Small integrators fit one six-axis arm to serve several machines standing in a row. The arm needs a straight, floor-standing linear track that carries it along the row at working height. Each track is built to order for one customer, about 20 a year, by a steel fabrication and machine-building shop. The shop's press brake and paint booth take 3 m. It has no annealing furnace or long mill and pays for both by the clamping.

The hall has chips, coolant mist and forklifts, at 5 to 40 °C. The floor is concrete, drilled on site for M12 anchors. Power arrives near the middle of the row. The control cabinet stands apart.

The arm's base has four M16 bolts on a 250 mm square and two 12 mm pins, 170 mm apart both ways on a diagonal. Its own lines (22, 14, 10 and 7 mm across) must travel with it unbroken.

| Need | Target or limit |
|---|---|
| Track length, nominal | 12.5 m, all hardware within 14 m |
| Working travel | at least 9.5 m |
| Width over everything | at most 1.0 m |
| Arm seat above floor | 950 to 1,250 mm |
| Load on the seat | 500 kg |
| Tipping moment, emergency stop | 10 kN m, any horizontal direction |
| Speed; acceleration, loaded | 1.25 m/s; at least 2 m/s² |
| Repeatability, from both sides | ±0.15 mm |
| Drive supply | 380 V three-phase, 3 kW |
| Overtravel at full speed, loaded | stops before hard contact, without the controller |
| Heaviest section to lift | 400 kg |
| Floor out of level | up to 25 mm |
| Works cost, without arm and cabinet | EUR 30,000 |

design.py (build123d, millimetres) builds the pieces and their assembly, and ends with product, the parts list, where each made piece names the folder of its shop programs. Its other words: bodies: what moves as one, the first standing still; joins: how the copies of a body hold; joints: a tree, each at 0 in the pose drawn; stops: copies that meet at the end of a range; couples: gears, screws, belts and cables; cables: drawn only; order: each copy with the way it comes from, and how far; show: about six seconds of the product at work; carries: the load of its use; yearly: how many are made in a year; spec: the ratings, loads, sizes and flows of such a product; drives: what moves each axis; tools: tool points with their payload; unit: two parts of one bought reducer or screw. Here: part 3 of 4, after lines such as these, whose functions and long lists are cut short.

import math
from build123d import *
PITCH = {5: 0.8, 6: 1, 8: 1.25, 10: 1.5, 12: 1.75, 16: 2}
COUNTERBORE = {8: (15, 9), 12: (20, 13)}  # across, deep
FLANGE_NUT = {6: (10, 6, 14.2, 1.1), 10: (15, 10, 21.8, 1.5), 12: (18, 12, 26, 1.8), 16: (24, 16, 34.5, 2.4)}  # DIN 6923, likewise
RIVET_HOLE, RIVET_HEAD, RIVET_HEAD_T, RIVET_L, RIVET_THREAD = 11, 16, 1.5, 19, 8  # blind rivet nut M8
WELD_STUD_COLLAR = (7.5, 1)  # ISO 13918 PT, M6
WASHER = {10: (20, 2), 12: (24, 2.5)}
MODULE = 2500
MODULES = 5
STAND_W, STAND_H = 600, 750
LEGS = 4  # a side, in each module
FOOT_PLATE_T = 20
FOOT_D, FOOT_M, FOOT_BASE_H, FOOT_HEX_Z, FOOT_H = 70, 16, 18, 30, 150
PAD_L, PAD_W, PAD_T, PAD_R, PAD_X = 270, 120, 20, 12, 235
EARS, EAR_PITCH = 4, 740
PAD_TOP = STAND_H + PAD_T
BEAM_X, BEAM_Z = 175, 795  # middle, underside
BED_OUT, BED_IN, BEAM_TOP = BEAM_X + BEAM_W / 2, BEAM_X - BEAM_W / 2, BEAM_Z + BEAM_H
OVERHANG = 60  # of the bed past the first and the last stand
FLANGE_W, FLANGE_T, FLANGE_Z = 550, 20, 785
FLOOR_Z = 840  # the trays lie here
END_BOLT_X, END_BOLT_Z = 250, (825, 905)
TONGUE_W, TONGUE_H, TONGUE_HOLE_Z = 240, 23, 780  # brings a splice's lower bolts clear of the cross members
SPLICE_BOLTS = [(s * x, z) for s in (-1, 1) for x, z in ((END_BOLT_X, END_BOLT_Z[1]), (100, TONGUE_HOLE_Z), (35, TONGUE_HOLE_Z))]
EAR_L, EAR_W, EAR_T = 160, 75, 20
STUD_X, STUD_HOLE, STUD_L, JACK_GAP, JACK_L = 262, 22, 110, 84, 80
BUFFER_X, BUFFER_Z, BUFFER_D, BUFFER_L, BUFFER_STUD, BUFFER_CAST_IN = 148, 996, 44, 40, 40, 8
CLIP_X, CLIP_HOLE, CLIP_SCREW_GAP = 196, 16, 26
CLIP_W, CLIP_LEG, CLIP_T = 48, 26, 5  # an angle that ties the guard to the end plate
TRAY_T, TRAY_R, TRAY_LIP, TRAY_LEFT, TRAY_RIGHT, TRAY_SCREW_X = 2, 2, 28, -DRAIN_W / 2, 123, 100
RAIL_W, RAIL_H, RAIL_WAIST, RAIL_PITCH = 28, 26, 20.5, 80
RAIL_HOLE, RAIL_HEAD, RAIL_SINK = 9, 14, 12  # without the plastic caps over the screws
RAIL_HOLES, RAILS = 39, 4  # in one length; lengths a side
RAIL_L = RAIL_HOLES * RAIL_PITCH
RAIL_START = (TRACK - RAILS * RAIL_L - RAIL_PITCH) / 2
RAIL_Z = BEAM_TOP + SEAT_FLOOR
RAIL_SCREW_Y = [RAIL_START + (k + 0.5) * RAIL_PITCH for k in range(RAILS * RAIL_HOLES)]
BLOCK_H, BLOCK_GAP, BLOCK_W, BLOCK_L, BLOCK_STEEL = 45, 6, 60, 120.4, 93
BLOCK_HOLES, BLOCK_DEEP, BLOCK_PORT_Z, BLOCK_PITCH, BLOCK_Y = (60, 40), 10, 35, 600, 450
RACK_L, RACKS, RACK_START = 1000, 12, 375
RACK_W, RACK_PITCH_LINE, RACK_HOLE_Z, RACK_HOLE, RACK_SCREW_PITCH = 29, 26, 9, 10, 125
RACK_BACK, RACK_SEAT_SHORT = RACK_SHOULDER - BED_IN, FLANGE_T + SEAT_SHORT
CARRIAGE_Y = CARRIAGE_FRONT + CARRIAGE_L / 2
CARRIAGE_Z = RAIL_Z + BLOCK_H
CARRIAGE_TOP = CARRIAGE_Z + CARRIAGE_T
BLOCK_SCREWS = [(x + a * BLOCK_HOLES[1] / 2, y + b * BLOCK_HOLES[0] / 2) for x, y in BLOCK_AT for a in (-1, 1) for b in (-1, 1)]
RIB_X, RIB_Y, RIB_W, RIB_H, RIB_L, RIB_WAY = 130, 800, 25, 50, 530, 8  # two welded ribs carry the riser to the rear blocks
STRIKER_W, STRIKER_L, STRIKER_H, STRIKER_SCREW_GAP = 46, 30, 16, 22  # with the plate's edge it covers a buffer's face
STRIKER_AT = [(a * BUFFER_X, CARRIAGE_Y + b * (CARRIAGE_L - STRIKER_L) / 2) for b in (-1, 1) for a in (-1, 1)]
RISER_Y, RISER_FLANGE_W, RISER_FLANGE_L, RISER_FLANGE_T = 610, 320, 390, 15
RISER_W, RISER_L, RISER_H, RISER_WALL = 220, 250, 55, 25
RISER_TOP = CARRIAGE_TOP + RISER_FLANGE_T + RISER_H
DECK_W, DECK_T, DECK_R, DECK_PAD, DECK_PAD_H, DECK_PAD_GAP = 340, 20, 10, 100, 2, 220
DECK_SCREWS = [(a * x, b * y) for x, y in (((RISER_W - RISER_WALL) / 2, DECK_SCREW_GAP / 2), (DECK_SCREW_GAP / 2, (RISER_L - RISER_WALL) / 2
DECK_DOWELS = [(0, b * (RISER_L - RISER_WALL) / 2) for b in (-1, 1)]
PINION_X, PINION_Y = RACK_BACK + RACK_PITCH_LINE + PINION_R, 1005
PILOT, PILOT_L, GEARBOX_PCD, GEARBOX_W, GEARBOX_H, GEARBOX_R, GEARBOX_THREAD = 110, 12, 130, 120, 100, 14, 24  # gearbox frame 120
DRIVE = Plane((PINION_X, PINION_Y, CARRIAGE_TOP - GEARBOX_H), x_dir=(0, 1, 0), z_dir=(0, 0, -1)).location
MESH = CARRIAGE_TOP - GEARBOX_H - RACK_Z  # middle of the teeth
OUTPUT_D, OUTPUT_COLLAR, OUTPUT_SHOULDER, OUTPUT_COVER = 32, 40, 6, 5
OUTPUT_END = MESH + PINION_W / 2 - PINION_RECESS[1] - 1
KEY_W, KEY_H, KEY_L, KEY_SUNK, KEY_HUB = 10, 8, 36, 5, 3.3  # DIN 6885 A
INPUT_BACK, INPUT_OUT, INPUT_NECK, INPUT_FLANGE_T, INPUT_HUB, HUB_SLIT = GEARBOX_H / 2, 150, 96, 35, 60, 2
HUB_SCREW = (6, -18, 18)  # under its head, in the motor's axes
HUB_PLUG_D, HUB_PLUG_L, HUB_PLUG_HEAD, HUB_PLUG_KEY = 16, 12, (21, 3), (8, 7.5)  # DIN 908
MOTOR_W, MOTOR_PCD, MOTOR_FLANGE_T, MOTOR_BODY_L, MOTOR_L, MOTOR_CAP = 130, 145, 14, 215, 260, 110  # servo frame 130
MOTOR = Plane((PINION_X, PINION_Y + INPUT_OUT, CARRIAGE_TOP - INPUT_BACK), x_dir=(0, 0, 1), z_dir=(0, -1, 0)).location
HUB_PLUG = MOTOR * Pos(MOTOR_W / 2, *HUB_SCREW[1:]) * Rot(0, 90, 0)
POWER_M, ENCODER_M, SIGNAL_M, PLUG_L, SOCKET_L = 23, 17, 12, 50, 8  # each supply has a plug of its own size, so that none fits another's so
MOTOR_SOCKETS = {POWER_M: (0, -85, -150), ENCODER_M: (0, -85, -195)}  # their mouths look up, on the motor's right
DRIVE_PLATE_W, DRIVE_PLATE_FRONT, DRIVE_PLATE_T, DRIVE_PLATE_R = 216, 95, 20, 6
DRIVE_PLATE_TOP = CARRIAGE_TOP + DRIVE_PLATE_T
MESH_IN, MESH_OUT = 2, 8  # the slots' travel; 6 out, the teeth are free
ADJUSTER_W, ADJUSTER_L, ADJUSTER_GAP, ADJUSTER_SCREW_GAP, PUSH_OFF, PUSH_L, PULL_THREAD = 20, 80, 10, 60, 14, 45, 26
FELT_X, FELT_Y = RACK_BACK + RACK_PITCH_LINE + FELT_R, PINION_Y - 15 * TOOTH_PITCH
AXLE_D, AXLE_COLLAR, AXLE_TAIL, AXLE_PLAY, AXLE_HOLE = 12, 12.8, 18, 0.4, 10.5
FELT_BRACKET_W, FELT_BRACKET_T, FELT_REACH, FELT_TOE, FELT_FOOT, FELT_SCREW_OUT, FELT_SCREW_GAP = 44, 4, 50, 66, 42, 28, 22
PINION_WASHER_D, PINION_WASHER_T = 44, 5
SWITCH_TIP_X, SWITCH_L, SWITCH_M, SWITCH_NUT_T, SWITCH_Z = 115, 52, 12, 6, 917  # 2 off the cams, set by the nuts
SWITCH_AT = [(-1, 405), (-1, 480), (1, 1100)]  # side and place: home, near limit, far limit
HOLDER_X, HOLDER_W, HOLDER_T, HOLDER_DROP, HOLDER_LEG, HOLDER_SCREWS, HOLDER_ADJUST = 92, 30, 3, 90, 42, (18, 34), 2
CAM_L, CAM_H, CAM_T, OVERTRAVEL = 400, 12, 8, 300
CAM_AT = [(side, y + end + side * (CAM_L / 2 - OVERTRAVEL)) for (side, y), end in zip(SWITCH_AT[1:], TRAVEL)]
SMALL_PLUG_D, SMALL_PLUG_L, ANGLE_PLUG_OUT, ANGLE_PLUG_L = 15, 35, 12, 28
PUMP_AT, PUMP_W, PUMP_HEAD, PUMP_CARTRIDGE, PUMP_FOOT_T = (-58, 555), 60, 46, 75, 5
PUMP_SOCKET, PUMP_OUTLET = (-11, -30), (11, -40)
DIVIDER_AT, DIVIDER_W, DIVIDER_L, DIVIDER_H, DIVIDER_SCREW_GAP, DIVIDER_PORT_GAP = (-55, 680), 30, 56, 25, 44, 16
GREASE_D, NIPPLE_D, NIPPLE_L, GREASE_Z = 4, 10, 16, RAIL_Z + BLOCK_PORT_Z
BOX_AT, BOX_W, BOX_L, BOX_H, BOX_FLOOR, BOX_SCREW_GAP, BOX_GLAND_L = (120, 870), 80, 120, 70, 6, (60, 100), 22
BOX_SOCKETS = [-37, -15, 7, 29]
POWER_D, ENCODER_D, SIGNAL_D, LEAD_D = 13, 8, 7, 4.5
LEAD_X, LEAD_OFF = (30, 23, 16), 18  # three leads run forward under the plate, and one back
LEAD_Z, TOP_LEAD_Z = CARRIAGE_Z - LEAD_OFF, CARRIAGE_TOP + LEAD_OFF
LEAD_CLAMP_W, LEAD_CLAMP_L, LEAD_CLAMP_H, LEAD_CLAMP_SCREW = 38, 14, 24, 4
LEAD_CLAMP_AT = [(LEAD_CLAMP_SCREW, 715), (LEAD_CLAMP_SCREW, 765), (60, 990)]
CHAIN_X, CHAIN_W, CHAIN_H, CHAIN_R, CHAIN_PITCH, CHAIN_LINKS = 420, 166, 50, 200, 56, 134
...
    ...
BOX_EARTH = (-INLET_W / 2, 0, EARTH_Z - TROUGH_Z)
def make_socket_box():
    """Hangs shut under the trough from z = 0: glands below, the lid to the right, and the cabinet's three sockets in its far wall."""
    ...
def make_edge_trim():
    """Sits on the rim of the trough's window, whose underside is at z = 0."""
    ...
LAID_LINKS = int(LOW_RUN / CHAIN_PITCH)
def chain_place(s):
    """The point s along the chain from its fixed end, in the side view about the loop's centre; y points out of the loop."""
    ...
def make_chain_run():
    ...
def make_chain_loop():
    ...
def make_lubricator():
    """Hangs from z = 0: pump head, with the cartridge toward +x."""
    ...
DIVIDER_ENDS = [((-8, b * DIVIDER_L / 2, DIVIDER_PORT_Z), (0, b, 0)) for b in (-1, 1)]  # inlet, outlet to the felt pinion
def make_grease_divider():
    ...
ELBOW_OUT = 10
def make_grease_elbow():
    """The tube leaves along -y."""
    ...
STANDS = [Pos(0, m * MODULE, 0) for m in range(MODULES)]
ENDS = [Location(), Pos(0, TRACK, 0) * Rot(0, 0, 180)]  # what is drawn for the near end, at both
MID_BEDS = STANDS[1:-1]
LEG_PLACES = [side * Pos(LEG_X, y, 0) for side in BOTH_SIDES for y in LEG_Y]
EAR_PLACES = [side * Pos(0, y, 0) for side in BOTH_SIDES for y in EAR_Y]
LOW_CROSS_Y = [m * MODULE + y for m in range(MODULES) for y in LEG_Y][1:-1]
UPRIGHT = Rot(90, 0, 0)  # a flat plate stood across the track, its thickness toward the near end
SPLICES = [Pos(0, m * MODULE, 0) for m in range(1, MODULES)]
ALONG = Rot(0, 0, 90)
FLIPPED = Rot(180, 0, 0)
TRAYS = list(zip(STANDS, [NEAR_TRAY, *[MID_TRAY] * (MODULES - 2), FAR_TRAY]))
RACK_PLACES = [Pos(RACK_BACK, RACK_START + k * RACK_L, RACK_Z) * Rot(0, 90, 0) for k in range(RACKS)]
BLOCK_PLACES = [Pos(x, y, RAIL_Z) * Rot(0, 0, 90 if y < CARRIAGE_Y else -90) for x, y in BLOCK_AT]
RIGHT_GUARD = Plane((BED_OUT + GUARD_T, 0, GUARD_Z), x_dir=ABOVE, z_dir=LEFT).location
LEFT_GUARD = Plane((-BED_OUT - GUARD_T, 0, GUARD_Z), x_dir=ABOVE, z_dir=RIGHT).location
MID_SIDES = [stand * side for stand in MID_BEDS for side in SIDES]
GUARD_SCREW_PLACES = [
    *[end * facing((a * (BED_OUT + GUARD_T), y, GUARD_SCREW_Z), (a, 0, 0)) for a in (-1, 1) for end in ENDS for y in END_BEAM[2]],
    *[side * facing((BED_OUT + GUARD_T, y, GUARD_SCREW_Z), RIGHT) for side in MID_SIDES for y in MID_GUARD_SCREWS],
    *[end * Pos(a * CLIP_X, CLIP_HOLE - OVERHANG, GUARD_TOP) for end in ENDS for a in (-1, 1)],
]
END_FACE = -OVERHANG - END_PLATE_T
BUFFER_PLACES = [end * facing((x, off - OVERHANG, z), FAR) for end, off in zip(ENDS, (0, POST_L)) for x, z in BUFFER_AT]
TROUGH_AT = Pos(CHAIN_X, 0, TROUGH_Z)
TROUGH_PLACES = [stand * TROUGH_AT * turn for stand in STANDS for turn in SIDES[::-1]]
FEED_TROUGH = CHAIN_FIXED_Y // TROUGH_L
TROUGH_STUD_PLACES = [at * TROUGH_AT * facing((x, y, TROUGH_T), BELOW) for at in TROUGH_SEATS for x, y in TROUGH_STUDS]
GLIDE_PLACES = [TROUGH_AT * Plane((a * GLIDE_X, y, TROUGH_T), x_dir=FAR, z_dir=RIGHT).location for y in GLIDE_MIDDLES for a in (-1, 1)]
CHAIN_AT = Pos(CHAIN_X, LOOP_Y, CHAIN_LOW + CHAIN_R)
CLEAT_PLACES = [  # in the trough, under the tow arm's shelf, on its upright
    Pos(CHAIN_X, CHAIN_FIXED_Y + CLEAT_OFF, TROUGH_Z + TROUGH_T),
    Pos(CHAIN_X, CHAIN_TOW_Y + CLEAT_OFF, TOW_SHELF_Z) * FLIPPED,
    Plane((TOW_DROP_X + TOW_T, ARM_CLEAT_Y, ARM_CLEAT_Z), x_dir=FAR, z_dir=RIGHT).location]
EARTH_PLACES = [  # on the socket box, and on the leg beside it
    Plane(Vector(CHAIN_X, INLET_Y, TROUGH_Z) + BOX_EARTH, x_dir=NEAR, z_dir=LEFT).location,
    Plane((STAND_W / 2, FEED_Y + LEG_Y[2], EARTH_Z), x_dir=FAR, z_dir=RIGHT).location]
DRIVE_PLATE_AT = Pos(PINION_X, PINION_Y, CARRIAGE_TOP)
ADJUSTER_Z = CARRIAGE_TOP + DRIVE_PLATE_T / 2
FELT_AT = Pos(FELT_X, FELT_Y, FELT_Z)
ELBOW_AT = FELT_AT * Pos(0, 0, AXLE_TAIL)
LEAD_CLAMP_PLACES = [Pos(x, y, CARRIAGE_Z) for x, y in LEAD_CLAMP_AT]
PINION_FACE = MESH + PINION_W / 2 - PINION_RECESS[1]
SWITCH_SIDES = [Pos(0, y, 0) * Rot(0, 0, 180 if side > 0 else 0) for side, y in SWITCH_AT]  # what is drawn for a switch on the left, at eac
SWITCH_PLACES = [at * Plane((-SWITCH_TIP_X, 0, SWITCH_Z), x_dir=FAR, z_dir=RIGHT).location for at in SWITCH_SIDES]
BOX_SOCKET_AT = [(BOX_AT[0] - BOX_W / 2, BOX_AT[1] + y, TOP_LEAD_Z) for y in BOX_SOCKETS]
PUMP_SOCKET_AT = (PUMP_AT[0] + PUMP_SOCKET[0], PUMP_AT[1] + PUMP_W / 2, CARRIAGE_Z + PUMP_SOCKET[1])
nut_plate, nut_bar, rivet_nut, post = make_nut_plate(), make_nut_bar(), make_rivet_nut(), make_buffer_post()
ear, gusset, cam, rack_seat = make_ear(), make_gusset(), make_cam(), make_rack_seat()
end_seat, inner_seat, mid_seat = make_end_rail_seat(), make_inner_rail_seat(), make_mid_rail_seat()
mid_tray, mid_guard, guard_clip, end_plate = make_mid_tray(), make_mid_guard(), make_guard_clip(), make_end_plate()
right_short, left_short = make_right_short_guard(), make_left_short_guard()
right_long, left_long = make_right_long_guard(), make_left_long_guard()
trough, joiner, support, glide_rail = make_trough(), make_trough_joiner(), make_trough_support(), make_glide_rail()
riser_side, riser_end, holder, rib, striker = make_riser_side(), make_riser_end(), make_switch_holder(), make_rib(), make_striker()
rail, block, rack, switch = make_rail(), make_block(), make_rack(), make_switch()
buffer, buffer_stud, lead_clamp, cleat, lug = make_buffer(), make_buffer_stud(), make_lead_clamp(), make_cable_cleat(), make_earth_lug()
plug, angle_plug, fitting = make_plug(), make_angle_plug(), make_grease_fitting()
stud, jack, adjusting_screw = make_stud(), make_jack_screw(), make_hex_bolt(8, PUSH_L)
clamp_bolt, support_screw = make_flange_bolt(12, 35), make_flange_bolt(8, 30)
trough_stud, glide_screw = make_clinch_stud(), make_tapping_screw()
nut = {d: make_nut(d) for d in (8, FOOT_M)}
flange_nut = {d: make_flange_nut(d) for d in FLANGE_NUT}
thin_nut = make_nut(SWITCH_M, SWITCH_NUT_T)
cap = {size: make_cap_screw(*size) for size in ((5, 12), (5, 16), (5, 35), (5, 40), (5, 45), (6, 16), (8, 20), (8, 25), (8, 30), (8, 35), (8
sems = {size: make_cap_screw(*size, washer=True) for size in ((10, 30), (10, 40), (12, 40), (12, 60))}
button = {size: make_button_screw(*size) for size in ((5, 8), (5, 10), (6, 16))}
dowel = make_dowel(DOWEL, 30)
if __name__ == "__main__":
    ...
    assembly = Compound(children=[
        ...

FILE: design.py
        *[at * Pos(a * BEAM_X, MODULE, BEAM_TOP) * ALONG * inner_seat for at in ENDS for a in (-1, 1)],  # Inner rail seat
        *[Pos(a * BEAM_X, 2 * MODULE, BEAM_TOP) * ALONG * mid_seat for a in (-1, 1)],  # Mid rail seat
        *[at * Pos(RACK_BACK, 0, FLOOR_Z) * ALONG * rack_seat for at in STANDS],  # Rack seat
        *[Pos(side * (BED_IN - CAM_T / 2), y, SWITCH_Z) * cam for side, y in CAM_AT],  # Cam
        *[at * Pos(STUD_X, b * JACK_GAP / 2, PAD_TOP + JACK_L) * jack for at in EAR_PLACES for b in (-1, 1)],  # Jack screw
        *[at * Pos(STUD_X, 0, STAND_H + 1 + STUD_L) * stud for at in EAR_PLACES],  # Stud
        *[at * Pos(STUD_X, 0, BEAM_Z + EAR_T) * flange_nut[16] for at in EAR_PLACES],  # Stud nut
        *[at * facing((x, -FLANGE_T, z), NEAR) * sems[12, 60] for at in SPLICES for x, z in SPLICE_BOLTS],  # Splice bolt
        *[at * facing((x, FLANGE_T, z), FAR) * flange_nut[12] for at in SPLICES for x, z in SPLICE_BOLTS],  # Splice nut

        Pos(0, 0, FLOOR_Z) * make_near_tray(),  # Near tray-1
        *[at * Pos(0, 0, FLOOR_Z) * mid_tray for at in MID_BEDS],  # Mid tray
        STANDS[-1] * Pos(0, 0, FLOOR_Z) * make_far_tray(),  # Far tray-1
        *[at * Pos(x, y, FLOOR_Z + TRAY_T) * button[5, 8] for at, span in TRAYS for x, y in tray_screws(*span)],  # Tray screw
        *[at * rack for at in RACK_PLACES],  # Rack
        *[at * facing((COUNTERBORE[8][1] - RACK_W / 2, y, RACK_HOLE_Z), LEFT) * cap[8, 30] for at in RACK_PLACES for y in RACK_SCREWS],  # Rack screw
        *[Pos(a * BEAM_X, RAIL_START + (k + 0.5) * RAIL_L, RAIL_Z) * ALONG * rail for k in range(RAILS) for a in (-1, 1)],  # Rail
        *[Pos(a * BEAM_X, y, RAIL_Z + RAIL_H - RAIL_SINK) * cap[8, 25] for y in RAIL_SCREW_Y for a in (-1, 1)],  # Rail screw

        *[at * Pos(0, -OVERHANG, FLANGE_Z) * UPRIGHT * end_plate for at in ENDS],  # End plate
        *[at * facing((x, END_FACE, z), NEAR) * sems[12, 40] for at in ENDS for x, z in END_BOLTS],  # End bolt
        *[at * buffer for at in BUFFER_PLACES],  # Buffer
        *[at * buffer_stud for at in BUFFER_PLACES],  # Buffer stud
        *[facing((x, END_FACE, z), NEAR) * flange_nut[10] for x, z in BUFFER_AT],  # Buffer nut
        *[ENDS[1] * facing((x, -OVERHANG, z), FAR) * post for x, z in BUFFER_AT],  # Buffer post
        *[ENDS[1] * facing((x, END_FACE, z), NEAR) * sems[10, 40] for x, z in BUFFER_AT],  # Post screw
        *[at * Plane((a * CLIP_X, -OVERHANG, CLIP_TOP), x_dir=ABOVE, z_dir=FAR).location * guard_clip for at in ENDS for a in (-1, 1)],  # Guard clip
        *[at * facing((x, CLIP_T - OVERHANG, z), FAR) * cap[5, 12] for at in ENDS for x, z in CLIP_SCREWS],  # Clip screw
        *[at * LEFT_GUARD * left_short for at in ENDS],  # Left short guard
        *[at * RIGHT_GUARD * right_short for at in ENDS],  # Right short guard
        *[at * LEFT_GUARD * left_long for at in ENDS],  # Left long guard
        *[at * RIGHT_GUARD * right_long for at in ENDS],  # Right long guard
        *[at * RIGHT_GUARD * mid_guard for at in MID_SIDES],  # Mid guard
        *[at * button[5, 8] for at in GUARD_SCREW_PLACES],  # Guard screw

        TROUGH_AT * make_end_trough(),  # End trough-1
        *[at * trough for k, at in enumerate(TROUGH_PLACES) if k not in (0, FEED_TROUGH)],  # Trough
        Pos(0, FEED_Y, 0) * TROUGH_AT * make_feed_trough(),  # Feed trough-1
        *[at * facing((STAND_W / 2, y, z), RIGHT) * rivet_nut for at in STANDS for y, z in SUPPORT_HOLES],  # Rivet nut
        *[at * Pos(SUPPORT_X, y, SUPPORT_Z) * Rot(0, 0, 180) * support for at in STANDS for y in SUPPORT_Y],  # Trough support
        *[at * facing((SUPPORT_X + SUPPORT_T, y, z), RIGHT) * support_screw for at in STANDS for y, z in SUPPORT_HOLES],  # Support screw
        *[at * trough_stud for at in TROUGH_STUD_PLACES],  # Trough stud
        *[at * TROUGH_AT * Pos(0, 0, -SUPPORT_T) * joiner for at in SPLICES],  # Trough joiner
        *[at * Pos(0, 0, TROUGH_T + SUPPORT_T) * flange_nut[6] for at in TROUGH_STUD_PLACES],  # Trough nut
        *[at * glide_rail for at in GLIDE_PLACES],  # Glide rail
        *[at * facing((x, -TROUGH_T, 0), NEAR) * glide_screw for at in GLIDE_PLACES for x in GLIDE_SCREWS],  # Glide screw
        TROUGH_AT * Pos(0, WINDOW_Y, 0) * make_edge_trim(),  # Edge trim-1
        Pos(CHAIN_X, INLET_Y, TROUGH_Z) * make_socket_box(),  # Socket box-1
        *[Pos(CHAIN_X + x, y, TROUGH_Z + TROUGH_T) * button[5, 10] for x, y in INLET_SCREWS],  # Socket box screw
        CHAIN_AT * make_chain_run(),  # Chain run-1
        CHAIN_AT * make_chain_loop(),  # Chain loop-1
        *[Pos(CHAIN_X + x, y, TROUGH_Z + TROUGH_T + CHAIN_BAR_T) * button[6, 16] for x, y in FIXED_CHAIN_SCREWS],  # Chain screw
        *[facing((CHAIN_X + x, y, TROUGH_Z), BELOW) * flange_nut[6] for x, y in FIXED_CHAIN_SCREWS],  # Chain nut
        *[at * cleat for at in CLEAT_PLACES],  # Cable cleat
        *[CLEAT_PLACES[0] * facing((a * CLEAT_SCREW_GAP / 2, 0, -TROUGH_T), BELOW) * cap[5, 40] for a in (-1, 1)],  # Trough cleat screw
        EARTH_PLACES[1] * make_earth_stud(),  # Earth stud-1
        *[at * Pos(0, 0, WELD_STUD_COLLAR[1]) * lug for at in EARTH_PLACES],  # Earth lug
        *[at * Pos(0, 0, WELD_STUD_COLLAR[1] + LUG_T) * flange_nut[6] for at in EARTH_PLACES],  # Earth nut

        *[at * block for at in BLOCK_PLACES],  # Block
        *[at * facing((BLOCK_L / 2, 0, BLOCK_PORT_Z), RIGHT) * fitting for at in BLOCK_PLACES],  # Grease fitting
        Pos(0, CARRIAGE_Y, CARRIAGE_Z) * make_carriage_plate(),  # Carriage plate-1
        *[Pos(x, y, CARRIAGE_TOP - COUNTERBORE[8][1]) * cap[8, 20] for x, y in BLOCK_SCREWS],  # Block screw
        *[Pos(a * RIB_X, RIB_Y, CARRIAGE_Z) * rib for a in (-1, 1)],  # Rib
        *[Pos(x, y, CARRIAGE_Z) * FLIPPED * striker for x, y in STRIKER_AT],  # Striker
        *[facing((x, y, CARRIAGE_Z - STRIKER_H + COUNTERBORE[8][1]), BELOW) * cap[8, 20] for x, y in STRIKER_SCREW_AT],  # Striker screw
        Pos(0, RISER_Y, CARRIAGE_TOP) * make_riser_flange(),  # Riser flange-1
        *[Pos(a * (RISER_W - RISER_WALL) / 2, RISER_Y, RISER_TOP - RISER_H) * ALONG * riser_side for a in (-1, 1)],  # Riser side
        *[Pos(x, RISER_Y + y, RISER_TOP - RISER_H) * riser_end for x, y in DECK_DOWELS],  # Riser end
        *[facing((x, y, CARRIAGE_TOP + RISER_FLANGE_T), BELOW) * dowel for x, y in RISER_DOWEL_AT],  # Riser dowel
        *[Pos(x, y, CARRIAGE_TOP + RISER_FLANGE_T) * cap[12, 30] for x, y in RISER_SCREW_AT],  # Riser screw
        Pos(0, RISER_Y, RISER_TOP) * make_deck(),  # Deck-1
        *[Pos(x, RISER_Y + y, RISER_TOP - 15) * dowel for x, y in DECK_DOWELS],  # Deck dowel
        *[Pos(x, RISER_Y + y, RISER_TOP + DECK_T - COUNTERBORE[12][1]) * cap[12, 25] for x, y in DECK_SCREWS],  # Deck screw

        DRIVE_PLATE_AT * make_drive_plate(),  # Drive plate-1
        *[Pos(x, y, DRIVE_PLATE_TOP) * clamp_bolt for x, y in CLAMP_BOLT_AT],  # Clamp bolt
        Pos(ADJUSTER_X, PINION_Y, CARRIAGE_TOP) * make_adjuster(),  # Adjuster-1
        *[Pos(x, y, DRIVE_PLATE_TOP) * cap[8, 35] for x, y in ADJUSTER_SCREW_AT],  # Adjuster screw
        facing((DRIVE_PLATE_EDGE + PUSH_L, PINION_Y - PUSH_OFF, ADJUSTER_Z), RIGHT) * adjusting_screw,  # Push screw-1
        facing((ADJUSTER_X + ADJUSTER_W / 2, PINION_Y - PUSH_OFF, ADJUSTER_Z), RIGHT) * nut[8],  # Push screw nut-1
        facing((ADJUSTER_X + ADJUSTER_W / 2, PINION_Y + PUSH_OFF, ADJUSTER_Z), RIGHT) * adjusting_screw,  # Pull screw-1
        DRIVE * make_gearbox(),  # Gearbox-1
        DRIVE * make_gearbox_output(),  # Gearbox output-1
        MOTOR * make_gearbox_input(),  # Gearbox input-1
        MOTOR * facing(HUB_SCREW, RIGHT) * cap[8, 20],  # Hub screw-1
        HUB_PLUG * make_hub_plug(),  # Hub plug-1
        *[DRIVE_PLATE_AT * Pos(x, y, DRIVE_PLATE_T) * cap[10, 40] for x, y in bolt_circle(GEARBOX_PCD)],  # Gearbox screw
        MOTOR * make_motor(),  # Servo motor-1

        MOTOR * make_motor_rotor(),  # Servo rotor-1
        *[MOTOR * facing((x, y, -MOTOR_FLANGE_T), BELOW) * cap[8, 30] for x, y in bolt_circle(MOTOR_PCD)],  # Motor screw
        MOTOR * facing(MOTOR_SOCKETS[POWER_M], RIGHT) * make_motor_plug(POWER_M),  # Motor plug-1
        MOTOR * facing(MOTOR_SOCKETS[ENCODER_M], RIGHT) * make_motor_plug(ENCODER_M),  # Encoder plug-1
        DRIVE * Plane((0, OUTPUT_D / 2 - KEY_SUNK, KEY_Z), x_dir=ABOVE, z_dir=FAR).location * make_key(),  # Key-1
        DRIVE * Pos(0, 0, MESH) * make_pinion(),  # Pinion-1
        DRIVE * Pos(0, 0, PINION_FACE) * make_pinion_washer(),  # Pinion washer-1
        DRIVE * Pos(0, 0, PINION_FACE + PINION_WASHER_T) * make_hex_bolt(12, 30),  # Pinion bolt-1
        FELT_AT * Pos(0, FELT_REACH, 0) * ALONG * make_felt_bracket(),  # Felt bracket-1
        *[DRIVE_PLATE_AT * Pos(x, y, DRIVE_PLATE_T + FELT_BRACKET_T) * cap[6, 16] for x, y in FELT_SCREWS],  # Felt bracket screw
        FELT_AT * FLIPPED * make_felt_axle(),  # Felt axle-1
        FELT_AT * Pos(0, 0, FELT_BRACKET_T) * flange_nut[10],  # Axle nut-1
        DRIVE * Pos(FELT_Y - PINION_Y, FELT_X - PINION_X, MESH) * make_felt_pinion(),  # Felt pinion-1
        ELBOW_AT * make_grease_elbow(),  # Grease elbow-1

        Pos(*PUMP_AT, CARRIAGE_Z) * make_lubricator(),  # Lubricator-1
        *[facing((x, y, CARRIAGE_Z - PUMP_FOOT_T), BELOW) * cap[5, 16] for x, y in PUMP_SCREW_AT],  # Lubricator screw
        Pos(*DIVIDER_AT, CARRIAGE_Z) * make_grease_divider(),  # Grease divider-1
        *[facing((x, y, CARRIAGE_Z - DIVIDER_H), BELOW) * cap[5, 35] for x, y in DIVIDER_SCREW_AT],  # Divider screw
        *[at * Pos(-HOLDER_X, 0, CARRIAGE_Z) * FLIPPED * holder for at in SWITCH_SIDES],  # Switch holder
        *[facing((x, y, CARRIAGE_Z - HOLDER_T), BELOW) * cap[5, 12] for x, y in HOLDER_SCREW_AT],  # Holder screw
        *[at * switch for at in SWITCH_PLACES],  # Proximity switch
        *[at * facing((-x, 0, SWITCH_Z), way) * thin_nut for x, way in ((HOLDER_X, RIGHT), (HOLDER_X + HOLDER_T, LEFT)) for at in SWITCH_SIDES],  # Switch nut
        *[at * Pos(0, 0, SWITCH_L) * angle_plug for at in SWITCH_PLACES],  # Angle plug
        *[at * lead_clamp for at in LEAD_CLAMP_PLACES],  # Lead clamp
        *[at * facing((0, 0, -LEAD_CLAMP_H), BELOW) * cap[5, 35] for at in LEAD_CLAMP_PLACES],  # Lead clamp screw
        Pos(*BOX_AT, CARRIAGE_TOP) * make_junction_box(),  # Junction box-1
        *[Pos(x, y, CARRIAGE_TOP + BOX_FLOOR) * cap[5, 16] for x, y in BOX_SCREW_AT],  # Box screw
        *[facing(at, LEFT) * plug for at in BOX_SOCKET_AT],  # Plug
        facing(PUMP_SOCKET_AT, FAR) * plug,  # Plug-5
        Pos(TOW_X, TOW_Y, CARRIAGE_TOP) * make_tow_block(),  # Tow block-1
        Pos(0, CHAIN_TOW_Y, TOW_Z) * make_tow_arm(),  # Tow arm-1
        *[Pos(x, y, TOW_Z + TOW_T) * cap[8, 50] for x, y in TOW_SCREWS],  # Tow screw
        *[Pos(CHAIN_X + x, CHAIN_TOW_Y + y, TOW_SHELF_Z + TOW_T) * button[6, 16] for x, y in BRACKET_SCREWS],  # Tow chain screw
        *[at * facing((a * CLEAT_SCREW_GAP / 2, 0, -TOW_T), BELOW) * cap[5, 45] for at in CLEAT_PLACES[1:] for a in (-1, 1)],  # Cleat screw
    ])


# ================================================================ product
def copies(piece, count, first=0):
    return [f"{piece}-{first + k + 1}" for k in range(count)]


def put(names, way=ABOVE, travel=60):
    return {"put": [names] if isinstance(names, str) else names, "from": list(way), "travel": travel}


def made(piece, finish, material="mild steel S235"):
    return {"folder": piece.lower().replace(" ", "_"), "material": material, "finish": finish}


def bought(name, material, finish, grams, *threads):
    return {"bought": name, "material": material, "finish": finish, "grams": grams, "threads": list(threads)}


def thread(male, d, start, way, length, pitch=None):
    return {"male": male, "d": d, "pitch": pitch or PITCH[d], "from": list(start), "to": [a + length * b for a, b in zip(start, way)]}


def standard(name, finish="blackened steel"):
    return {"bought": name, "finish": finish}


def with_washer(d, length, finish, grams):
    return bought(f"socket cap screw M{d} x {length} with captive washer, DIN 6900", "steel, class 8.8", finish, grams, thread(True, d, (0, 0, 0), BELOW, length - WASHER[d][1]))


def serrated_nut(d, finish, grams):
    return bought(f"serrated flange nut M{d}, class 8, DIN 6923", "steel, class 8", finish, grams, thread(False, d, (0, 0, 0), ABOVE, FLANGE_NUT[d][1]))


def serrated_bolt(d, length, grams):
    run_out = 2 * PITCH[d]
    return bought(f"serrated hex flange bolt M{d} x {length}, class 10.9, DIN 6921", "steel, class 10.9", ZINC, grams, thread(True, d, (0, 0, -run_out), BELOW, length - run_out))


WHITE, BLACK, ZINC = "#e6e6de paint", "blackened steel", "zinc steel"
GUIDE = "profile rail and carriage 30, long block, 3120 long, 47.3 kN"
GEARBOX = "right-angle planetary gearbox 120, 10:1, 230 N m rated, 410 N m peak, 5 arcmin"
SERVO = "AC servo motor 130, 3 kW 380 V, 9.55 N m at 3000 rpm, 24 V brake of 16 N m, absolute encoder"
BUFFER = "polyurethane stop buffer 44 x 40 with steel stud M10"
CARRIER = "gliding energy chain 150 x 36, radius 200, pitch 56, 134 links, with dividers, reverse-bend links and steel end brackets"
OILER = "felt lubrication pinion, module 3, 18 teeth, on its axle"

pieces = {
    **{piece: made(piece, WHITE) for piece in (
        "Leg", "Top rail", "Trough rail", "Rail cap", "Low rail", "Cross tube", "Anchor tube", "Anchor bracket",
        "Left end beam", "Right end beam", "Mid beam", "Cross member", "End flange", "Splice flange", "Ear", "Gusset", "Cam", "End plate",
        "Near tray", "Mid tray", "Far tray", "Guard clip", "Left short guard", "Right short guard", "Left long guard", "Right long guard", "Mid guard",
        "End trough", "Trough", "Feed trough", "Trough support", "Trough joiner",
        "Carriage plate", "Rib", "Riser flange", "Riser side", "Riser end", "Deck", "Tow block", "Tow arm")},
    **{piece: made(piece, "steel") for piece in ("Nut plate", "Nut bar", "End rail seat", "Inner rail seat", "Mid rail seat", "Rack seat")},
    **{piece: made(piece, BLACK) for piece in ("Drive plate", "Adjuster", "Striker", "Buffer post")},
    "Pad": {**made("Pad", BLACK), "threads": [thread(False, 16, (STUD_X - PAD_X, 0, 0), ABOVE, PAD_T)]},
    "Foot plate": {**made("Foot plate", WHITE), "threads": [thread(False, FOOT_M, (0, 0, 0), ABOVE, FOOT_PLATE_T)]},
    "Pinion washer": made("Pinion washer", BLACK, "steel C45"),
    **{piece: made(piece, ZINC) for piece in ("Switch holder", "Felt bracket")},
    "Glide rail": made("Glide rail", "black plastic", "HDPE"),

    "Rail": bought(GUIDE, "bearing steel", "dark grey steel", 13950),
    "Block": bought(GUIDE, "bearing steel", "ground steel", 1160, *[thread(False, 8, (x, y, BLOCK_H), BELOW, BLOCK_DEEP) for x, y in square(*BLOCK_HOLES)], thread(False, 6, (BLOCK_L / 2, 0, BLOCK_PORT_Z), LEFT, 7)),
    "Rack": bought("helical rack, module 3, 29 x 29 x 1000, hardened and ground", "steel C45", BLACK, 5700),
    "Pinion": bought("helical pinion, module 3, 25 teeth, bore 32 for a shrink fit, case-hardened 60 HRC and ground", "case-hardening steel 16MnCr5", "ground steel", 1100),
    "Key": bought("parallel key DIN6885 A 10 x 8 x 36, steel C45", "steel C45", "bright steel", 21.3),
    "Gearbox": bought(GEARBOX, "aluminium", "aluminium", 9900, *[thread(False, 10, (x, y, -GEARBOX_H), ABOVE, GEARBOX_THREAD) for x, y in bolt_circle(GEARBOX_PCD)], *[thread(False, 8, (INPUT_OUT, y, z - INPUT_BACK), LEFT, 18) for y, z in bolt_circle(MOTOR_PCD)], thread(False, HUB_PLUG_D, HUB_WAY, ABOVE, HUB_PLUG_L + 4, 1.5)),
    "Gearbox output": bought(GEARBOX, "alloy steel 42CrMo4", "ground steel", 1260, thread(False, 12, (0, 0, OUTPUT_END), BELOW, 28)),
    "Gearbox input": bought(GEARBOX, "alloy steel 42CrMo4", "ground steel", 1050, thread(False, 8, (-HUB_SLIT / 2, *HUB_SCREW[1:]), LEFT, 18)),
    "Hub plug": bought("screw plug M16 x 1.5 with hexagon socket, DIN 908", "steel", ZINC, 23.5, thread(True, HUB_PLUG_D, (0, 0, 0), BELOW, HUB_PLUG_L, 1.5)),
    "Servo motor": bought(SERVO, "aluminium", "black paint", 11000, *[thread(True, d, at, RIGHT, SOCKET_L, 1) for d, at in MOTOR_SOCKETS.items()]),
    "Servo rotor": bought(SERVO, "steel C45", "ground steel", 3800),
    "Felt axle": bought(OILER, "steel", ZINC, 62, thread(True, 10, (0, 0, 0), BELOW, AXLE_TAIL), thread(False, 6, (0, 0, -AXLE_TAIL), ABOVE, 7)),
    "Felt pinion": bought(OILER, "felt", "#d8cfa8 felt", 25),
    "Lubricator": bought("electromechanical lubricator 125 ml, 24 V 0.3 A, 50 bar", "PA6", "#d8d8d2 plastic", 520, thread(False, SWITCH_M, (PUMP_SOCKET[0], PUMP_W / 2, PUMP_SOCKET[1]), NEAR, 10, 1)),
    "Grease divider": bought("progressive grease divider, five outlets for 4 mm tube", "aluminium", "aluminium", 150),
    "Grease fitting": bought("push-in grease fitting M6, 4 mm tube, straight", "brass", "nickel", 8, thread(True, 6, (0, 0, 0), BELOW, 5)),
    "Grease elbow": bought("push-in grease elbow M6, 4 mm tube, swivelling", "brass", "nickel", 12, thread(True, 6, (0, 0, 0), BELOW, 5)),
    "Proximity switch": bought("fail-safe inductive proximity switch M12 x 1, 4 mm, two PNP channels, normally closed, 24 V 100 mA", "brass", "nickel", 25, thread(True, SWITCH_M, (0, 0, 0), ABOVE, SWITCH_L, 1)),
    "Motor plug": bought("keyed M23 power plug, 6 poles, 630 V 30 A", "zinc", "nickel", 110, thread(False, POWER_M, (0, 0, 0), ABOVE, SOCKET_L + 0.5, 1)),
    "Encoder plug": bought("keyed M17 signal plug, 8 poles, 60 V 3.6 A", "zinc", "nickel", 60, thread(False, ENCODER_M, (0, 0, 0), ABOVE, SOCKET_L + 0.5, 1)),
    "Plug": bought("keyed M12 cable plug, A-coded, straight, 4 A", "PA6", "black plastic", 12, thread(True, SWITCH_M, (0, 0, 0), BELOW, 8, 1)),
    "Angle plug": bought("keyed M12 cable plug, A-coded, right-angle, 4 A", "PA6", "black plastic", 14, thread(False, SWITCH_M, (0, 0, 0), BELOW, 8, 1)),
    "Junction box": bought("junction box IP65 with terminals, gland and four M12 sockets, 24 V 4 A", "aluminium", "#d8d8d2 paint", 600, *[thread(False, SWITCH_M, (-BOX_W / 2, y, LEAD_OFF), RIGHT, 10, 1) for y in BOX_SOCKETS]),
    "Socket box": bought("terminal box IP65 with lid, three glands, earth stud, and sockets M23 (630 V 30 A), M17 (encoder) and M12 (24 V)", "aluminium", "#b8bab8 paint", 1900, thread(True, 6, Vector(BOX_EARTH) - (2, 0, 0), LEFT, EARTH_STUD_L - 2), *[thread(False, 5, (x, y, 0), BELOW, 12) for x, y in square(*INLET_SCREW_GAP)]),
    "Earth stud": bought("weld stud M6 x 12, ISO 13918 PT, steel 4.8, copper plated", "mild steel S235", "copper plated steel", 2.3, thread(True, 6, (0, 0, 2), ABOVE, EARTH_STUD_L - 2)),
    "Edge trim": bought("edge protector for 2 mm sheet, 490 long", "rubber EPDM", "black rubber", 15),
    "Earth lug": bought("bare ring terminal 6 mm2, M6", "copper, tinned", "tin", 2.1),
    "Cable cleat": bought("split cable cleat with seven inserts, 7 to 22 mm, and two captive M5 nuts", "PP", "black plastic", 128, *[thread(False, 5, (a * CLEAT_SCREW_GAP / 2, 0, CLEAT_W), BELOW, CLEAT_NUT) for a in (-1, 1)]),
    "Lead clamp": bought("three-way cable clamp, 4.5 mm", "PP", "black plastic", 10),
    "Chain run": bought(CARRIER, "PA6-GF30", "black plastic", 11700),
    "Chain loop": bought(CARRIER, "PA6-GF30", "black plastic", 2300, *[thread(False, 6, (x, CHAIN_TOW_Y + y - LOOP_Y, TOW_RISE + CHAIN_H / 2 - CHAIN_R), BELOW, CHAIN_BAR_T) for x, y in BRACKET_SCREWS]),
    "Buffer": bought(BUFFER, "polyurethane", "#c8283c plastic", 68),
    "Buffer stud": bought(BUFFER, "steel", ZINC, 29, thread(True, 10, (0, 0, 0), BELOW, BUFFER_STUD)),
    "Levelling foot": bought("levelling foot M16 x 120, steel base 70, 1500 kg", "steel", "dark grey steel", 520, thread(True, FOOT_M, (0, 0, FOOT_HEX_Z), ABOVE, FOOT_H - FOOT_HEX_Z)),

    # Screws and studs that have neither teeth nor a lock nut go in with medium threadlocker; plain socket screws are class 12.9.
    # The stud nuts take 60 N m, which loads the jack screws and so locks them.
    "Anchor bracket screw": with_washer(10, 30, ZINC, 32),
    "Pad screw": with_washer(10, 40, ZINC, 38),
    "Post screw": with_washer(10, 40, ZINC, 38),
    "End bolt": with_washer(12, 40, BLACK, 56),
    "Splice bolt": with_washer(12, 60, BLACK, 72),
    "Stud nut": serrated_nut(16, BLACK, 52),
    "Splice nut": serrated_nut(12, BLACK, 22),
    "Buffer nut": serrated_nut(10, ZINC, 13),
    "Chain nut": serrated_nut(6, ZINC, 3.8),
    "Earth nut": serrated_nut(6, ZINC, 3.8),
    "Trough nut": serrated_nut(6, ZINC, 3.8),
    "Axle nut": serrated_nut(10, ZINC, 13),
    "Clamp bolt": serrated_bolt(12, 35, 53),
    "Support screw": serrated_bolt(8, 30, 20.3),
    "Rivet nut": bought("blind rivet nut M8, flat head, sheet 3-5.5, steel", "zinc steel", ZINC, 7.3, thread(False, 8, (0, 0, -RIVET_L), ABOVE, RIVET_THREAD)),
    **{piece: standard(name) for piece, name in {
        "Jack screw": "ISO4026 M12x80", "Stud": "ROD M16x110", "Rack screw": "ISO4762 M8x30", "Rail screw": "ISO4762 M8x25",
        "Block screw": "ISO4762 M8x20", "Riser screw": "ISO4762 M12x30", "Deck screw": "ISO4762 M12x25", "Striker screw": "ISO4762 M8x20",
        "Push screw": "ISO4017 M8x45", "Push screw nut": "ISO4032 M8", "Pull screw": "ISO4017 M8x45", "Adjuster screw": "ISO4762 M8x35",
        "Gearbox screw": "ISO4762 M10x40", "Hub screw": "ISO4762 M8x20", "Motor screw": "ISO4762 M8x30",
        "Pinion bolt": "ISO4017 M12x30", "Tow screw": "ISO4762 M8x50"}.items()},
    **{piece: standard(name, ZINC) for piece, name in {
        "Foot nut": "ISO4032 M16", "Tray screw": "ISO7380 M5x8", "Clip screw": "ISO4762 M5x12", "Guard screw": "ISO7380 M5x8",
        "Socket box screw": "ISO7380 M5x10", "Chain screw": "ISO7380 M6x16", "Trough cleat screw": "ISO4762 M5x40", "Glide screw": "TAPPING 4.8x19", "Trough stud": "STUD M6x20",
        "Tow chain screw": "ISO7380 M6x16", "Lubricator screw": "ISO4762 M5x16", "Divider screw": "ISO4762 M5x35", "Lead clamp screw": "ISO4762 M5x35", "Holder screw": "ISO4762 M5x12",
        "Switch nut": "ISO4035 M12x1", "Box screw": "ISO4762 M5x16", "Cleat screw": "ISO4762 M5x45", "Felt bracket screw": "ISO4762 M6x16"}.items()},
    **{piece: standard("ISO2338 10x30", "ground steel") for piece in ("Riser dowel", "Deck dowel")},
}


def welds(pairs):
    return [[a, b, "weld"] for a, b in pairs]  # MAG fillet, flare and plug welds; the earth stud by the stud gun


def stand(m):
    """The welds of one stand, and the steps that build it on its jig."""
    joins, steps = [], []
    tops = copies("Cross tube", LEGS, m * LEGS)
    lows = ["Anchor tube-1", *copies("Cross tube", len(LOW_CROSS_Y), MODULES * LEGS), "Anchor tube-2"][m * LEGS:(m + 1) * LEGS]
    for s, rail in enumerate((f"Top rail-{m + 1}", f"Trough rail-{m + 1}")):
        k = 2 * m + s
        legs, plates, rails, caps = copies("Leg", LEGS, k * LEGS), copies("Foot plate", LEGS, k * LEGS), copies("Low rail", LEGS - 1, k * (LEGS - 1)), copies("Rail cap", 2, 2 * k)
        nuts, bar = copies("Nut plate", LEGS, k * LEGS), f"Nut bar-{k + 1}"
        joins += welds([*zip(legs, nuts), *zip(legs, plates), *zip(legs, rails), *zip(legs[1:], rails), *zip(legs, lows if s else lows[::-1]), *[(rail, other) for other in [bar] + legs + caps + tops]])
        steps += [put(rail, RIGHT, 150), put(bar, FAR, MODULE), put(legs, RIGHT, 150), put(nuts, BELOW), put(rails, RIGHT, 150), put(plates, BELOW), put(caps, RIGHT, 150)]
        if not s:
            steps += [put(tops + [low.replace("Anchor tube-", "@anchor tube ") for low in lows], RIGHT)]
    if m * MODULE == FEED_Y:
        joins += welds([(legs[2], "Earth stud-1")])
        steps += [put("Earth stud-1", RIGHT)]
    return joins, {"group": f"stand {m + 1}", "steps": steps}


BEAMS = [("Left end beam-1", "Right end beam-1"), *[copies("Mid beam", 2, 2 * k) for k in range(MODULES - 2)], ("Right end beam-2", "Left end beam-2")]
SEATS = [copies("End rail seat", 2), copies("Inner rail seat", 2), copies("Mid rail seat", 2), copies("Inner rail seat", 2, 2)[::-1], copies("End rail seat", 2, 2)[::-1]]
FLANGES = ["End flange-1", *copies("Splice flange", 2 * (MODULES - 1)), "End flange-2"]
CAMS = {0: ("Cam-1", 0, RIGHT), MODULES - 1: ("Cam-2", 1, LEFT)}  # with its beam, and the way it comes from


def bed(m):
    """The welds of one bed module, and the steps that build it."""
    left, right = BEAMS[m]
    members, flanges, seat = copies("Cross member", EARS, m * EARS), FLANGES[2 * m:2 * m + 2], f"Rack seat-{m + 1}"
    joins = welds([*[(b, other) for b in (left, right) for other in members + flanges], *zip(BEAMS[m], SEATS[m]), *[(other, seat) for other in [left] + members]])
    steps = [put(left), put(members, RIGHT), put(right, RIGHT), put(flanges[0], NEAR), put(flanges[1], FAR), put([*SEATS[m], seat], ABOVE, 120)]
    if m in CAMS:
        cam, s, way = CAMS[m]
        joins += welds([(BEAMS[m][s], cam)])
        steps += [put(cam, way)]
    for s, way in enumerate((LEFT, RIGHT)):
        ears, gussets = copies("Ear", EARS, (2 * m + s) * EARS), copies("Gusset", 2 * EARS, (2 * m + s) * 2 * EARS)
        joins += welds([*[(BEAMS[m][s], other) for other in ears + gussets], *zip(ears, gussets[::2]), *zip(ears, gussets[1::2])])
        steps += [put(ears, way), put(gussets, way)]
    return joins, {"group": f"bed {m + 1}", "steps": steps}


TROUGHS = ["End trough-1", *copies("Trough", len(TROUGH_PLACES) - 2)]
TROUGHS.insert(FEED_TROUGH, "Feed trough-1")
STUDS_OF = {trough: [f"Trough stud-{n + 1}" for n, at in enumerate(TROUGH_STUD_PLACES) if at.position.Y // TROUGH_L == k] for k, trough in enumerate(TROUGHS)}
WELDMENTS = [build(m) for build in (stand, bed) for m in range(MODULES)]
RISER_WALLS = copies("Riser side", 2) + copies("Riser end", 2)
FEET, PADS, JOINTS = len(LEG_PLACES), len(EAR_PLACES), len(SPLICES)
RIVET_NUTS = [copies("Rivet nut", len(SUPPORT_HOLES), m * len(SUPPORT_HOLES)) for m in range(MODULES)]
joins = [
    *[join for welded, group in WELDMENTS for join in welded],
    *welds([*[("Riser flange-1", wall) for wall in RISER_WALLS], *[(a, b) for a in RISER_WALLS[:2] for b in RISER_WALLS[2:]]]),
    *welds([("Carriage plate-1", rib) for rib in copies("Rib", 2)]),
    *welds(zip(copies("Anchor tube", 2), copies("Nut plate", 2, FEET))),
    # A rivet nut is upset behind the tube's wall; its folded collar is left out
    *[[nut, f"Trough rail-{m + 1}", "crimp"] for m, nuts in enumerate(RIVET_NUTS) for nut in nuts],
    *[[stud, trough, "press"] for trough, studs in STUDS_OF.items() for stud in studs],
    *[[pin, "Carriage plate-1", "press"] for pin in copies("Riser dowel", 2)],
    *[[pin, wall, "press"] for pin, wall in zip(copies("Deck dowel", 2), RISER_WALLS[2:])],
    ["Gearbox input-1", "Servo rotor-1", "clamp"],
    ["Pinion-1", "Gearbox output-1", "press"],
]

GUARD_SCREWS = copies("Guard screw", len(GUARD_SCREW_PLACES))
SCREWS_LEFT, SCREWS_RIGHT = ([name for name, at in zip(GUARD_SCREWS[:-4], GUARD_SCREW_PLACES) if a * at.position.X > 0] for a in (-1, 1))
INTO_MESH = [[MESH_OUT, 0, 0], [0, 0, 200]]  # down through the carriage's slot, then sideways into the rack
OUT_OF_STAND = [[0, 0, -400], [-STAND_W, 0, 0]]
PAST_CAM = [[0, 0, 20], [-10, 0, 0], [0, 0, 130]]
GLIDES = len(GLIDE_PLACES)
UPPER_BOLTS, LOWER_BOLTS = ([n + 1 for n, (x, z) in enumerate(SPLICE_BOLTS * JOINTS) if z == level] for level in (END_BOLT_Z[1], TONGUE_HOLE_Z))
order = [
    *[{"group": f"anchor tube {e + 1}", "steps": [put(f"Anchor tube-{e + 1}"), put(f"Nut plate-{FEET + e + 1}", way, 150)]} for e, way in enumerate((LEFT, RIGHT))],
    *[group for welded, group in WELDMENTS],
    *[{"group": f"trough {k + 1}", "steps": [put(trough), put(STUDS_OF[trough], ABOVE, 170)]} for k, trough in enumerate(TROUGHS)],
    {"group": "riser", "steps": [put("Riser flange-1"), put(RISER_WALLS[:2]), put(RISER_WALLS[2:])]},
    {"group": "ribbed plate", "steps": [put("Carriage plate-1"), put(copies("Rib", 2), BELOW)]},
    {"group": "drive", "steps": [
        put(["Gearbox-1", "Gearbox output-1", "Gearbox input-1"]), put("Drive plate-1"), put(copies("Gearbox screw", 4)),
        put("Key-1", RIGHT), put("Pinion-1", BELOW), put("Pinion washer-1", BELOW), put("Pinion bolt-1", BELOW),
        put(["Servo motor-1", "Servo rotor-1"], FAR, 80), put(copies("Motor screw", 4), FAR, 260), put("Hub screw-1", ABOVE, 90), put("Hub plug-1"), put(["Motor plug-1", "Encoder plug-1"])]},
    {"group": "oiler", "steps": [put("Felt bracket-1"), put(["Felt axle-1", "Felt pinion-1"], BELOW), put("Axle nut-1"), put("Grease elbow-1")]},
    *[{"group": f"switch {k + 1}", "steps": [
        put(f"Proximity switch-{k + 1}"), put(f"Switch nut-{k + 1}", (-side, 0, 0)), put(f"Angle plug-{k + 1}", (-side, 0, 0))]} for k, (side, y) in enumerate(SWITCH_AT)],
    {"group": "carriage", "steps": [
        put("@ribbed plate"), put(copies("Riser dowel", 2)),
        put(copies("Striker", 4), BELOW), put(copies("Striker screw", 8), BELOW),
        put(copies("Switch holder", 3), BELOW), put(copies("Holder screw", 6), BELOW, 120),
        *[step for k, (side, y) in enumerate(SWITCH_AT) for step in (put(f"@switch {k + 1}", (-side, 0, 0)), put(f"Switch nut-{k + 4}", (side, 0, 0)))],
        put("Lubricator-1", BELOW), put(copies("Lubricator screw", 3), BELOW, 80), put("Plug-5", FAR, 15),
        put("Grease divider-1", BELOW), put(copies("Divider screw", 2), BELOW), put(copies("Lead clamp", 3), BELOW), put(copies("Lead clamp screw", 3), BELOW),
        put("Adjuster-1"), put(copies("Adjuster screw", 2)), put("Junction box-1"), put(copies("Box screw", 4)), put(copies("Plug", 4), LEFT, 20)]},
    {"group": "tow arm", "steps": [put("Tow arm-1"), put("Cable cleat-3", RIGHT), put(copies("Cleat screw", 2, 2), LEFT)]},
    {"group": "end 1", "steps": [
        put("End plate-1"), put(copies("Guard clip", 2), FAR), put(copies("Clip screw", 4), FAR),
        *[put([f"Buffer-{k}", f"Buffer stud-{k}"], FAR) for k in (1, 2)], put(copies("Buffer nut", 2), NEAR)]},
    {"group": "end 2", "steps": [
        put("End plate-2"), put(copies("Guard clip", 2, 2), NEAR), put(copies("Clip screw", 4, 4), NEAR),
        put(copies("Buffer post", 2), NEAR), put(copies("Post screw", 2), FAR), *[put([f"Buffer-{k}", f"Buffer stud-{k}"], NEAR) for k in (3, 4)]]},
    *[{"group": f"footed stand {m + 1}", "steps": [
        put(f"@stand {m + 1}"), put(RIVET_NUTS[m], RIGHT), put(copies("Foot nut", 2 * LEGS, 2 * LEGS * m), BELOW), put(copies("Levelling foot", 2 * LEGS, 2 * LEGS * m), BELOW, 80),
        *[step for s, way in enumerate((LEFT, RIGHT)) for step in (put(copies("Anchor bracket", LEGS, (2 * m + s) * LEGS), way), put(copies("Anchor bracket screw", 2 * LEGS, (2 * m + s) * 2 * LEGS), way))],
        put(copies("Pad", 2 * EARS, 2 * EARS * m)), put(copies("Pad screw", 4 * EARS, 4 * EARS * m))]} for m in range(MODULES)],
    *[{"group": f"jacked bed {m + 1}", "steps": [put(f"@bed {m + 1}"), put(copies("Jack screw", 4 * EARS, 4 * EARS * m), ABOVE, 90)]} for m in range(MODULES)],

    *[put(f"@footed stand {m + 1}", FAR, 200) for m in range(MODULES)],
    *[step for e, way in enumerate((NEAR, FAR)) for step in (put(f"Anchor bracket-{FEET + e + 1}", way), put(copies("Anchor bracket screw", 2, 2 * (FEET + e)), way))],
    *[put(f"@jacked bed {m + 1}", ABOVE, 250) for m in range(MODULES)],
    *[step for piece, b in (("Splice bolt", -1), ("Splice nut", 1)) for step in (
        put([f"{piece}-{n}" for n in UPPER_BOLTS], (0, b, 0), 70), {"put": [f"{piece}-{n}" for n in LOWER_BOLTS], "path": [[0, b * 250, 0], *OUT_OF_STAND]})],
    put(copies("Stud", PADS), ABOVE, 120), put(copies("Stud nut", PADS)),
    put(["Near tray-1", "Mid tray-2"], ABOVE, 150), {"put": ["Far tray-1"], "path": PAST_CAM}, put(["Mid tray-1", "Mid tray-3"], ABOVE, 150), put(copies("Tray screw", sum(len(tray_screws(*span)) for at, span in TRAYS))),
    put(copies("Rack", RACKS)[::2], ABOVE, 120), put(copies("Rack", RACKS)[1::2], ABOVE, 120), put(copies("Rack screw", RACKS * len(RACK_SCREWS)), ABOVE, 120),
    *[put(copies("Rail", 2, 2 * k)) for k in range(RAILS)], put(copies("Rail screw", 2 * len(RAIL_SCREW_Y))),
    put(copies("Block", 2, 2), NEAR, 1300), put(copies("Block", 2), NEAR, 600), put(copies("Grease fitting", 2), FAR, 20), put(copies("Grease fitting", 2, 2), NEAR, 20),
    put("@carriage", ABOVE, 200), put(copies("Block screw", 16)),
    {"put": ["@drive"], "path": INTO_MESH}, put(copies("Clamp bolt", 4)), put("Push screw nut-1", RIGHT), put(["Push screw-1", "Pull screw-1"], RIGHT),
    {"put": ["@oiler"], "path": INTO_MESH}, put(copies("Felt bracket screw", 2)),
    put("@end 1", NEAR, 80), put(copies("End bolt", 4), NEAR), put("@end 2", FAR, 300), put(copies("End bolt", 4, 4), FAR),
    put(["Left short guard-1", "Left long guard-1", *copies("Mid guard", 6)[::2], "Right long guard-2", "Right short guard-2"], ABOVE, 150), put(SCREWS_LEFT, LEFT),
    put(["Right short guard-1", "Right long guard-1", *copies("Mid guard", 6)[1::2], "Left long guard-2", "Left short guard-2"], ABOVE, 150), put(SCREWS_RIGHT, RIGHT), put(GUARD_SCREWS[-4:]),
    put("@riser"), put(copies("Riser screw", 8), ABOVE, 100), put(copies("Deck dowel", 2)), put("Deck-1"), put(copies("Deck screw", 8)),
    put(copies("Trough support", MODULES * len(SUPPORT_Y)), RIGHT), put(copies("Support screw", MODULES * len(SUPPORT_HOLES)), RIGHT),
    put([f"@trough {k + 1}" for k in range(len(TROUGHS))]), put(copies("Trough joiner", JOINTS), BELOW), put(copies("Trough nut", len(TROUGH_STUD_PLACES)), BELOW),
    put(copies("Glide rail", GLIDES), ABOVE, 150), put(copies("Glide screw", GLIDES * len(GLIDE_SCREWS)), BELOW), put("Edge trim-1", BELOW),
    put("Socket box-1", BELOW), put(copies("Socket box screw", 4), ABOVE, 130),
    put("Earth lug-1", LEFT, 20), put("Earth nut-1", LEFT, 20), put("Earth lug-2", RIGHT, 20), put("Earth nut-2", RIGHT, 20),
    put("Tow block-1"), put("@tow arm", ABOVE, 400), put(copies("Tow screw", 4)),
    # The chain is unrolled into the trough, and its cross bars are opened for the cables
    {"put": ["Chain run-1", "Chain loop-1"], "in_place": "opened"}, put(copies("Chain screw", 2), ABOVE, 130), put(copies("Chain nut", 2), BELOW), put(copies("Tow chain screw", 2)),
    put("Cable cleat-1", ABOVE, 150), put(copies("Trough cleat screw", 2), BELOW),
    put("Cable cleat-2", FAR), put(copies("Cleat screw", 2)),
]

CARRIAGE = copies("Cable cleat", 2, 1) + [name for piece, count in {
    "Block": 4, "Grease fitting": 4, "Carriage plate": 1, "Block screw": 16, "Rib": 2, "Striker": 4, "Striker screw": 8,
    "Riser flange": 1, "Riser side": 2, "Riser end": 2, "Riser dowel": 2, "Riser screw": 8, "Deck": 1, "Deck dowel": 2, "Deck screw": 8,
    "Drive plate": 1, "Clamp bolt": 4, "Adjuster": 1, "Adjuster screw": 2, "Push screw": 1, "Push screw nut": 1, "Pull screw": 1,
    "Gearbox": 1, "Hub plug": 1, "Gearbox screw": 4, "Servo motor": 1, "Motor screw": 4, "Motor plug": 1, "Encoder plug": 1,
    "Felt bracket": 1, "Felt bracket screw": 2, "Felt axle": 1, "Axle nut": 1, "Grease elbow": 1, "Lubricator": 1, "Lubricator screw": 3,
    "Grease divider": 1, "Divider screw": 2, "Switch holder": 3, "Holder screw": 6, "Proximity switch": 3, "Switch nut": 6, "Angle plug": 3, "Junction box": 1, "Box screw": 4,
    "Plug": 5, "Lead clamp": 3, "Lead clamp screw": 3, "Tow block": 1, "Tow arm": 1, "Tow screw": 4, "Chain loop": 1, "Tow chain screw": 2, "Cleat screw": 4}.items() for name in copies(piece, count)]


def way_point(body, point, way):
    return [body, [round(v, 1) for v in point], [round(v, 3) for v in way]]


def laid(body, d, *corners):
    """A cable's way along straight lines, with a bend of a good three diameters at each corner."""
    points = [Vector(*corner) for corner in corners]
    ways = [(b - a).normalized() for a, b in zip(points, points[1:])]
    through = [(points[0], ways[0])]
    for point, a, b in zip(points[1:], ways, ways[1:]):
        back = BEND * d * math.tan(math.radians(a.get_angle(b)) / 2)
        through += [(point - a * back, a), (point + b * back, b)]
    return [way_point(body, point, way) for point, way in [*through, (points[-1], ways[-1])]]


def through_chain(lane, finish, turn_x, *beyond):
    """From its gland, by a drip loop up through the trough's window, along its lane of the chain and the cleats, and over the tow arm."""
    (across, d), (gland_x, gland_y) = TRACK_LANES[lane], INLET_GLANDS[lane]
    x, y, arm_x = CHAIN_X + across, ARM_CLEAT_Y + across, TOW_DROP_X + TOW_T + CLEAT_W / 2
    gland = Vector(CHAIN_X + gland_x, INLET_Y + gland_y, TROUGH_Z - INLET_H - BOX_GLAND_L)
    drip, shelf_z = gland - (0, 0, DRIP_LOOP), TOW_SHELF_Z - CLEAT_W / 2
    inlet = [gland, drip, (x, WINDOW_Y, drip.Z), (x, WINDOW_Y, FIXED_LANE_Z), (x, CHAIN_FIXED_Y + 55, FIXED_LANE_Z), (x, CHAIN_FIXED_Y + 15, CHAIN_LOW), (x, CHAIN_FIXED_Y, CHAIN_LOW)]
    outlet = [(x, CHAIN_TOW_Y, CHAIN_TOW_Z), (x, CHAIN_TOW_Y + 15, CHAIN_TOW_Z), (x, CHAIN_TOW_Y + 55, shelf_z), (x, y + 15, shelf_z), (x, y + 15, TOW_TAPER[0]), (arm_x, y, TOW_TAPER[1]), (arm_x, y, LANE_Z)]
    loop = [Pos(across, 0, 0) * CHAIN_AT * Plane.YZ.location * chain_place(k * CHAIN_PITCH) for k in range(LAID_LINKS, CHAIN_LINKS - 1, 2)]
    return {"d": d, "finish": finish, "through": [
        *laid("frame", d, *inlet), *[way_point("carriage", at.position, at.x_axis.direction) for at in loop], *laid("carriage", d, *outlet, (turn_x, y, LANE_Z), *beyond)]}


def to_motor(lane, finish, plug):
    """On over the tow arm's inner edge, and down to its plug."""
    return through_chain(lane, finish, BEAM_X, (plug.X, plug.Y, LANE_Z), plug)

def lead(socket, x, *beyond):
    """From its plug on the junction box, to the left and down through the carriage's slot."""
    box_x, y, z = BOX_SOCKET_AT[socket]
    return {"d": LEAD_D, "finish": "black rubber", "through": laid("carriage", LEAD_D, (box_x - SMALL_PLUG_L, y, z), (x, y, z), (x, y, LEAD_Z), *beyond)}


def front_lead(socket, plug):
    """Forward through two clamps, and across to its plug."""
    x, turn = LEAD_X[socket], plug + (0, 4 * LEAD_D, 0)
    return lead(socket, x, (x, LEAD_CLAMP_AT[0][1] - 15, LEAD_Z), (x, TURN_Y, plug.Z), (x, turn.Y, plug.Z), turn, plug)


def rear_lead(socket, plug):
    """Back past the gearbox through one clamp, and down to its plug."""
    x, y = LEAD_CLAMP_AT[2][0] + LEAD_X[2] - LEAD_CLAMP_SCREW, LEAD_CLAMP_AT[2][1]
    return lead(socket, LEAD_X[1], (x, BOX_SOCKET_AT[socket][1], LEAD_Z), (x, y + 15, LEAD_Z), plug - (0, 4 * LEAD_D, 0), plug)


def grease_line(*corners):
    return {"d": GREASE_D, "finish": "black plastic", "through": laid("carriage", GREASE_D, *corners)}


def divider_mouth(at, way):
    return Vector(*DIVIDER_AT, CARRIAGE_Z) + Vector(at) + Vector(way) * NIPPLE_L


BEND, DRIP_LOOP = 3.1, 50
POWER_PLUG, ENCODER_PLUG = ((MOTOR * Pos(x + PLUG_L, y, z)).position for x, y, z in MOTOR_SOCKETS.values())
HOME_PLUG, NEAR_PLUG, FAR_PLUG = ((at * Pos(ANGLE_PLUG_L, 0, SWITCH_L + ANGLE_PLUG_OUT)).position for at in SWITCH_PLACES)
PUMP_PLUG = Vector(PUMP_SOCKET_AT) + Vector(FAR) * SMALL_PLUG_L
PUMP_MOUTH = Vector(PUMP_AT[0] + PUMP_OUTLET[0], PUMP_AT[1] + PUMP_W / 2 + NIPPLE_L, CARRIAGE_Z + PUMP_OUTLET[1])
FELT_MOUTH = (ELBOW_AT * Pos(0, -NIPPLE_L, ELBOW_OUT)).position
BLOCK_MOUTHS = [(at * Pos(BLOCK_L / 2 + NIPPLE_L, 0, BLOCK_PORT_Z)).position for at in BLOCK_PLACES]
DIVIDER_IN, DIVIDER_OUT = (divider_mouth(*end) for end in DIVIDER_ENDS)
GLAND = Vector(BOX_AT[0], BOX_AT[1] + BOX_L / 2 + BOX_GLAND_L, LANE_Z)
BOX_LUG, LEG_LUG = ((at * Pos(LUG_OUT, 0, WELD_STUD_COLLAR[1] + LUG_TUBE / 2)).position for at in EARTH_PLACES)
TURN_Y, RISE_Y = PUMP_PLUG.Y + 40, (PUMP_MOUTH.Y + DIVIDER_IN.Y) / 2
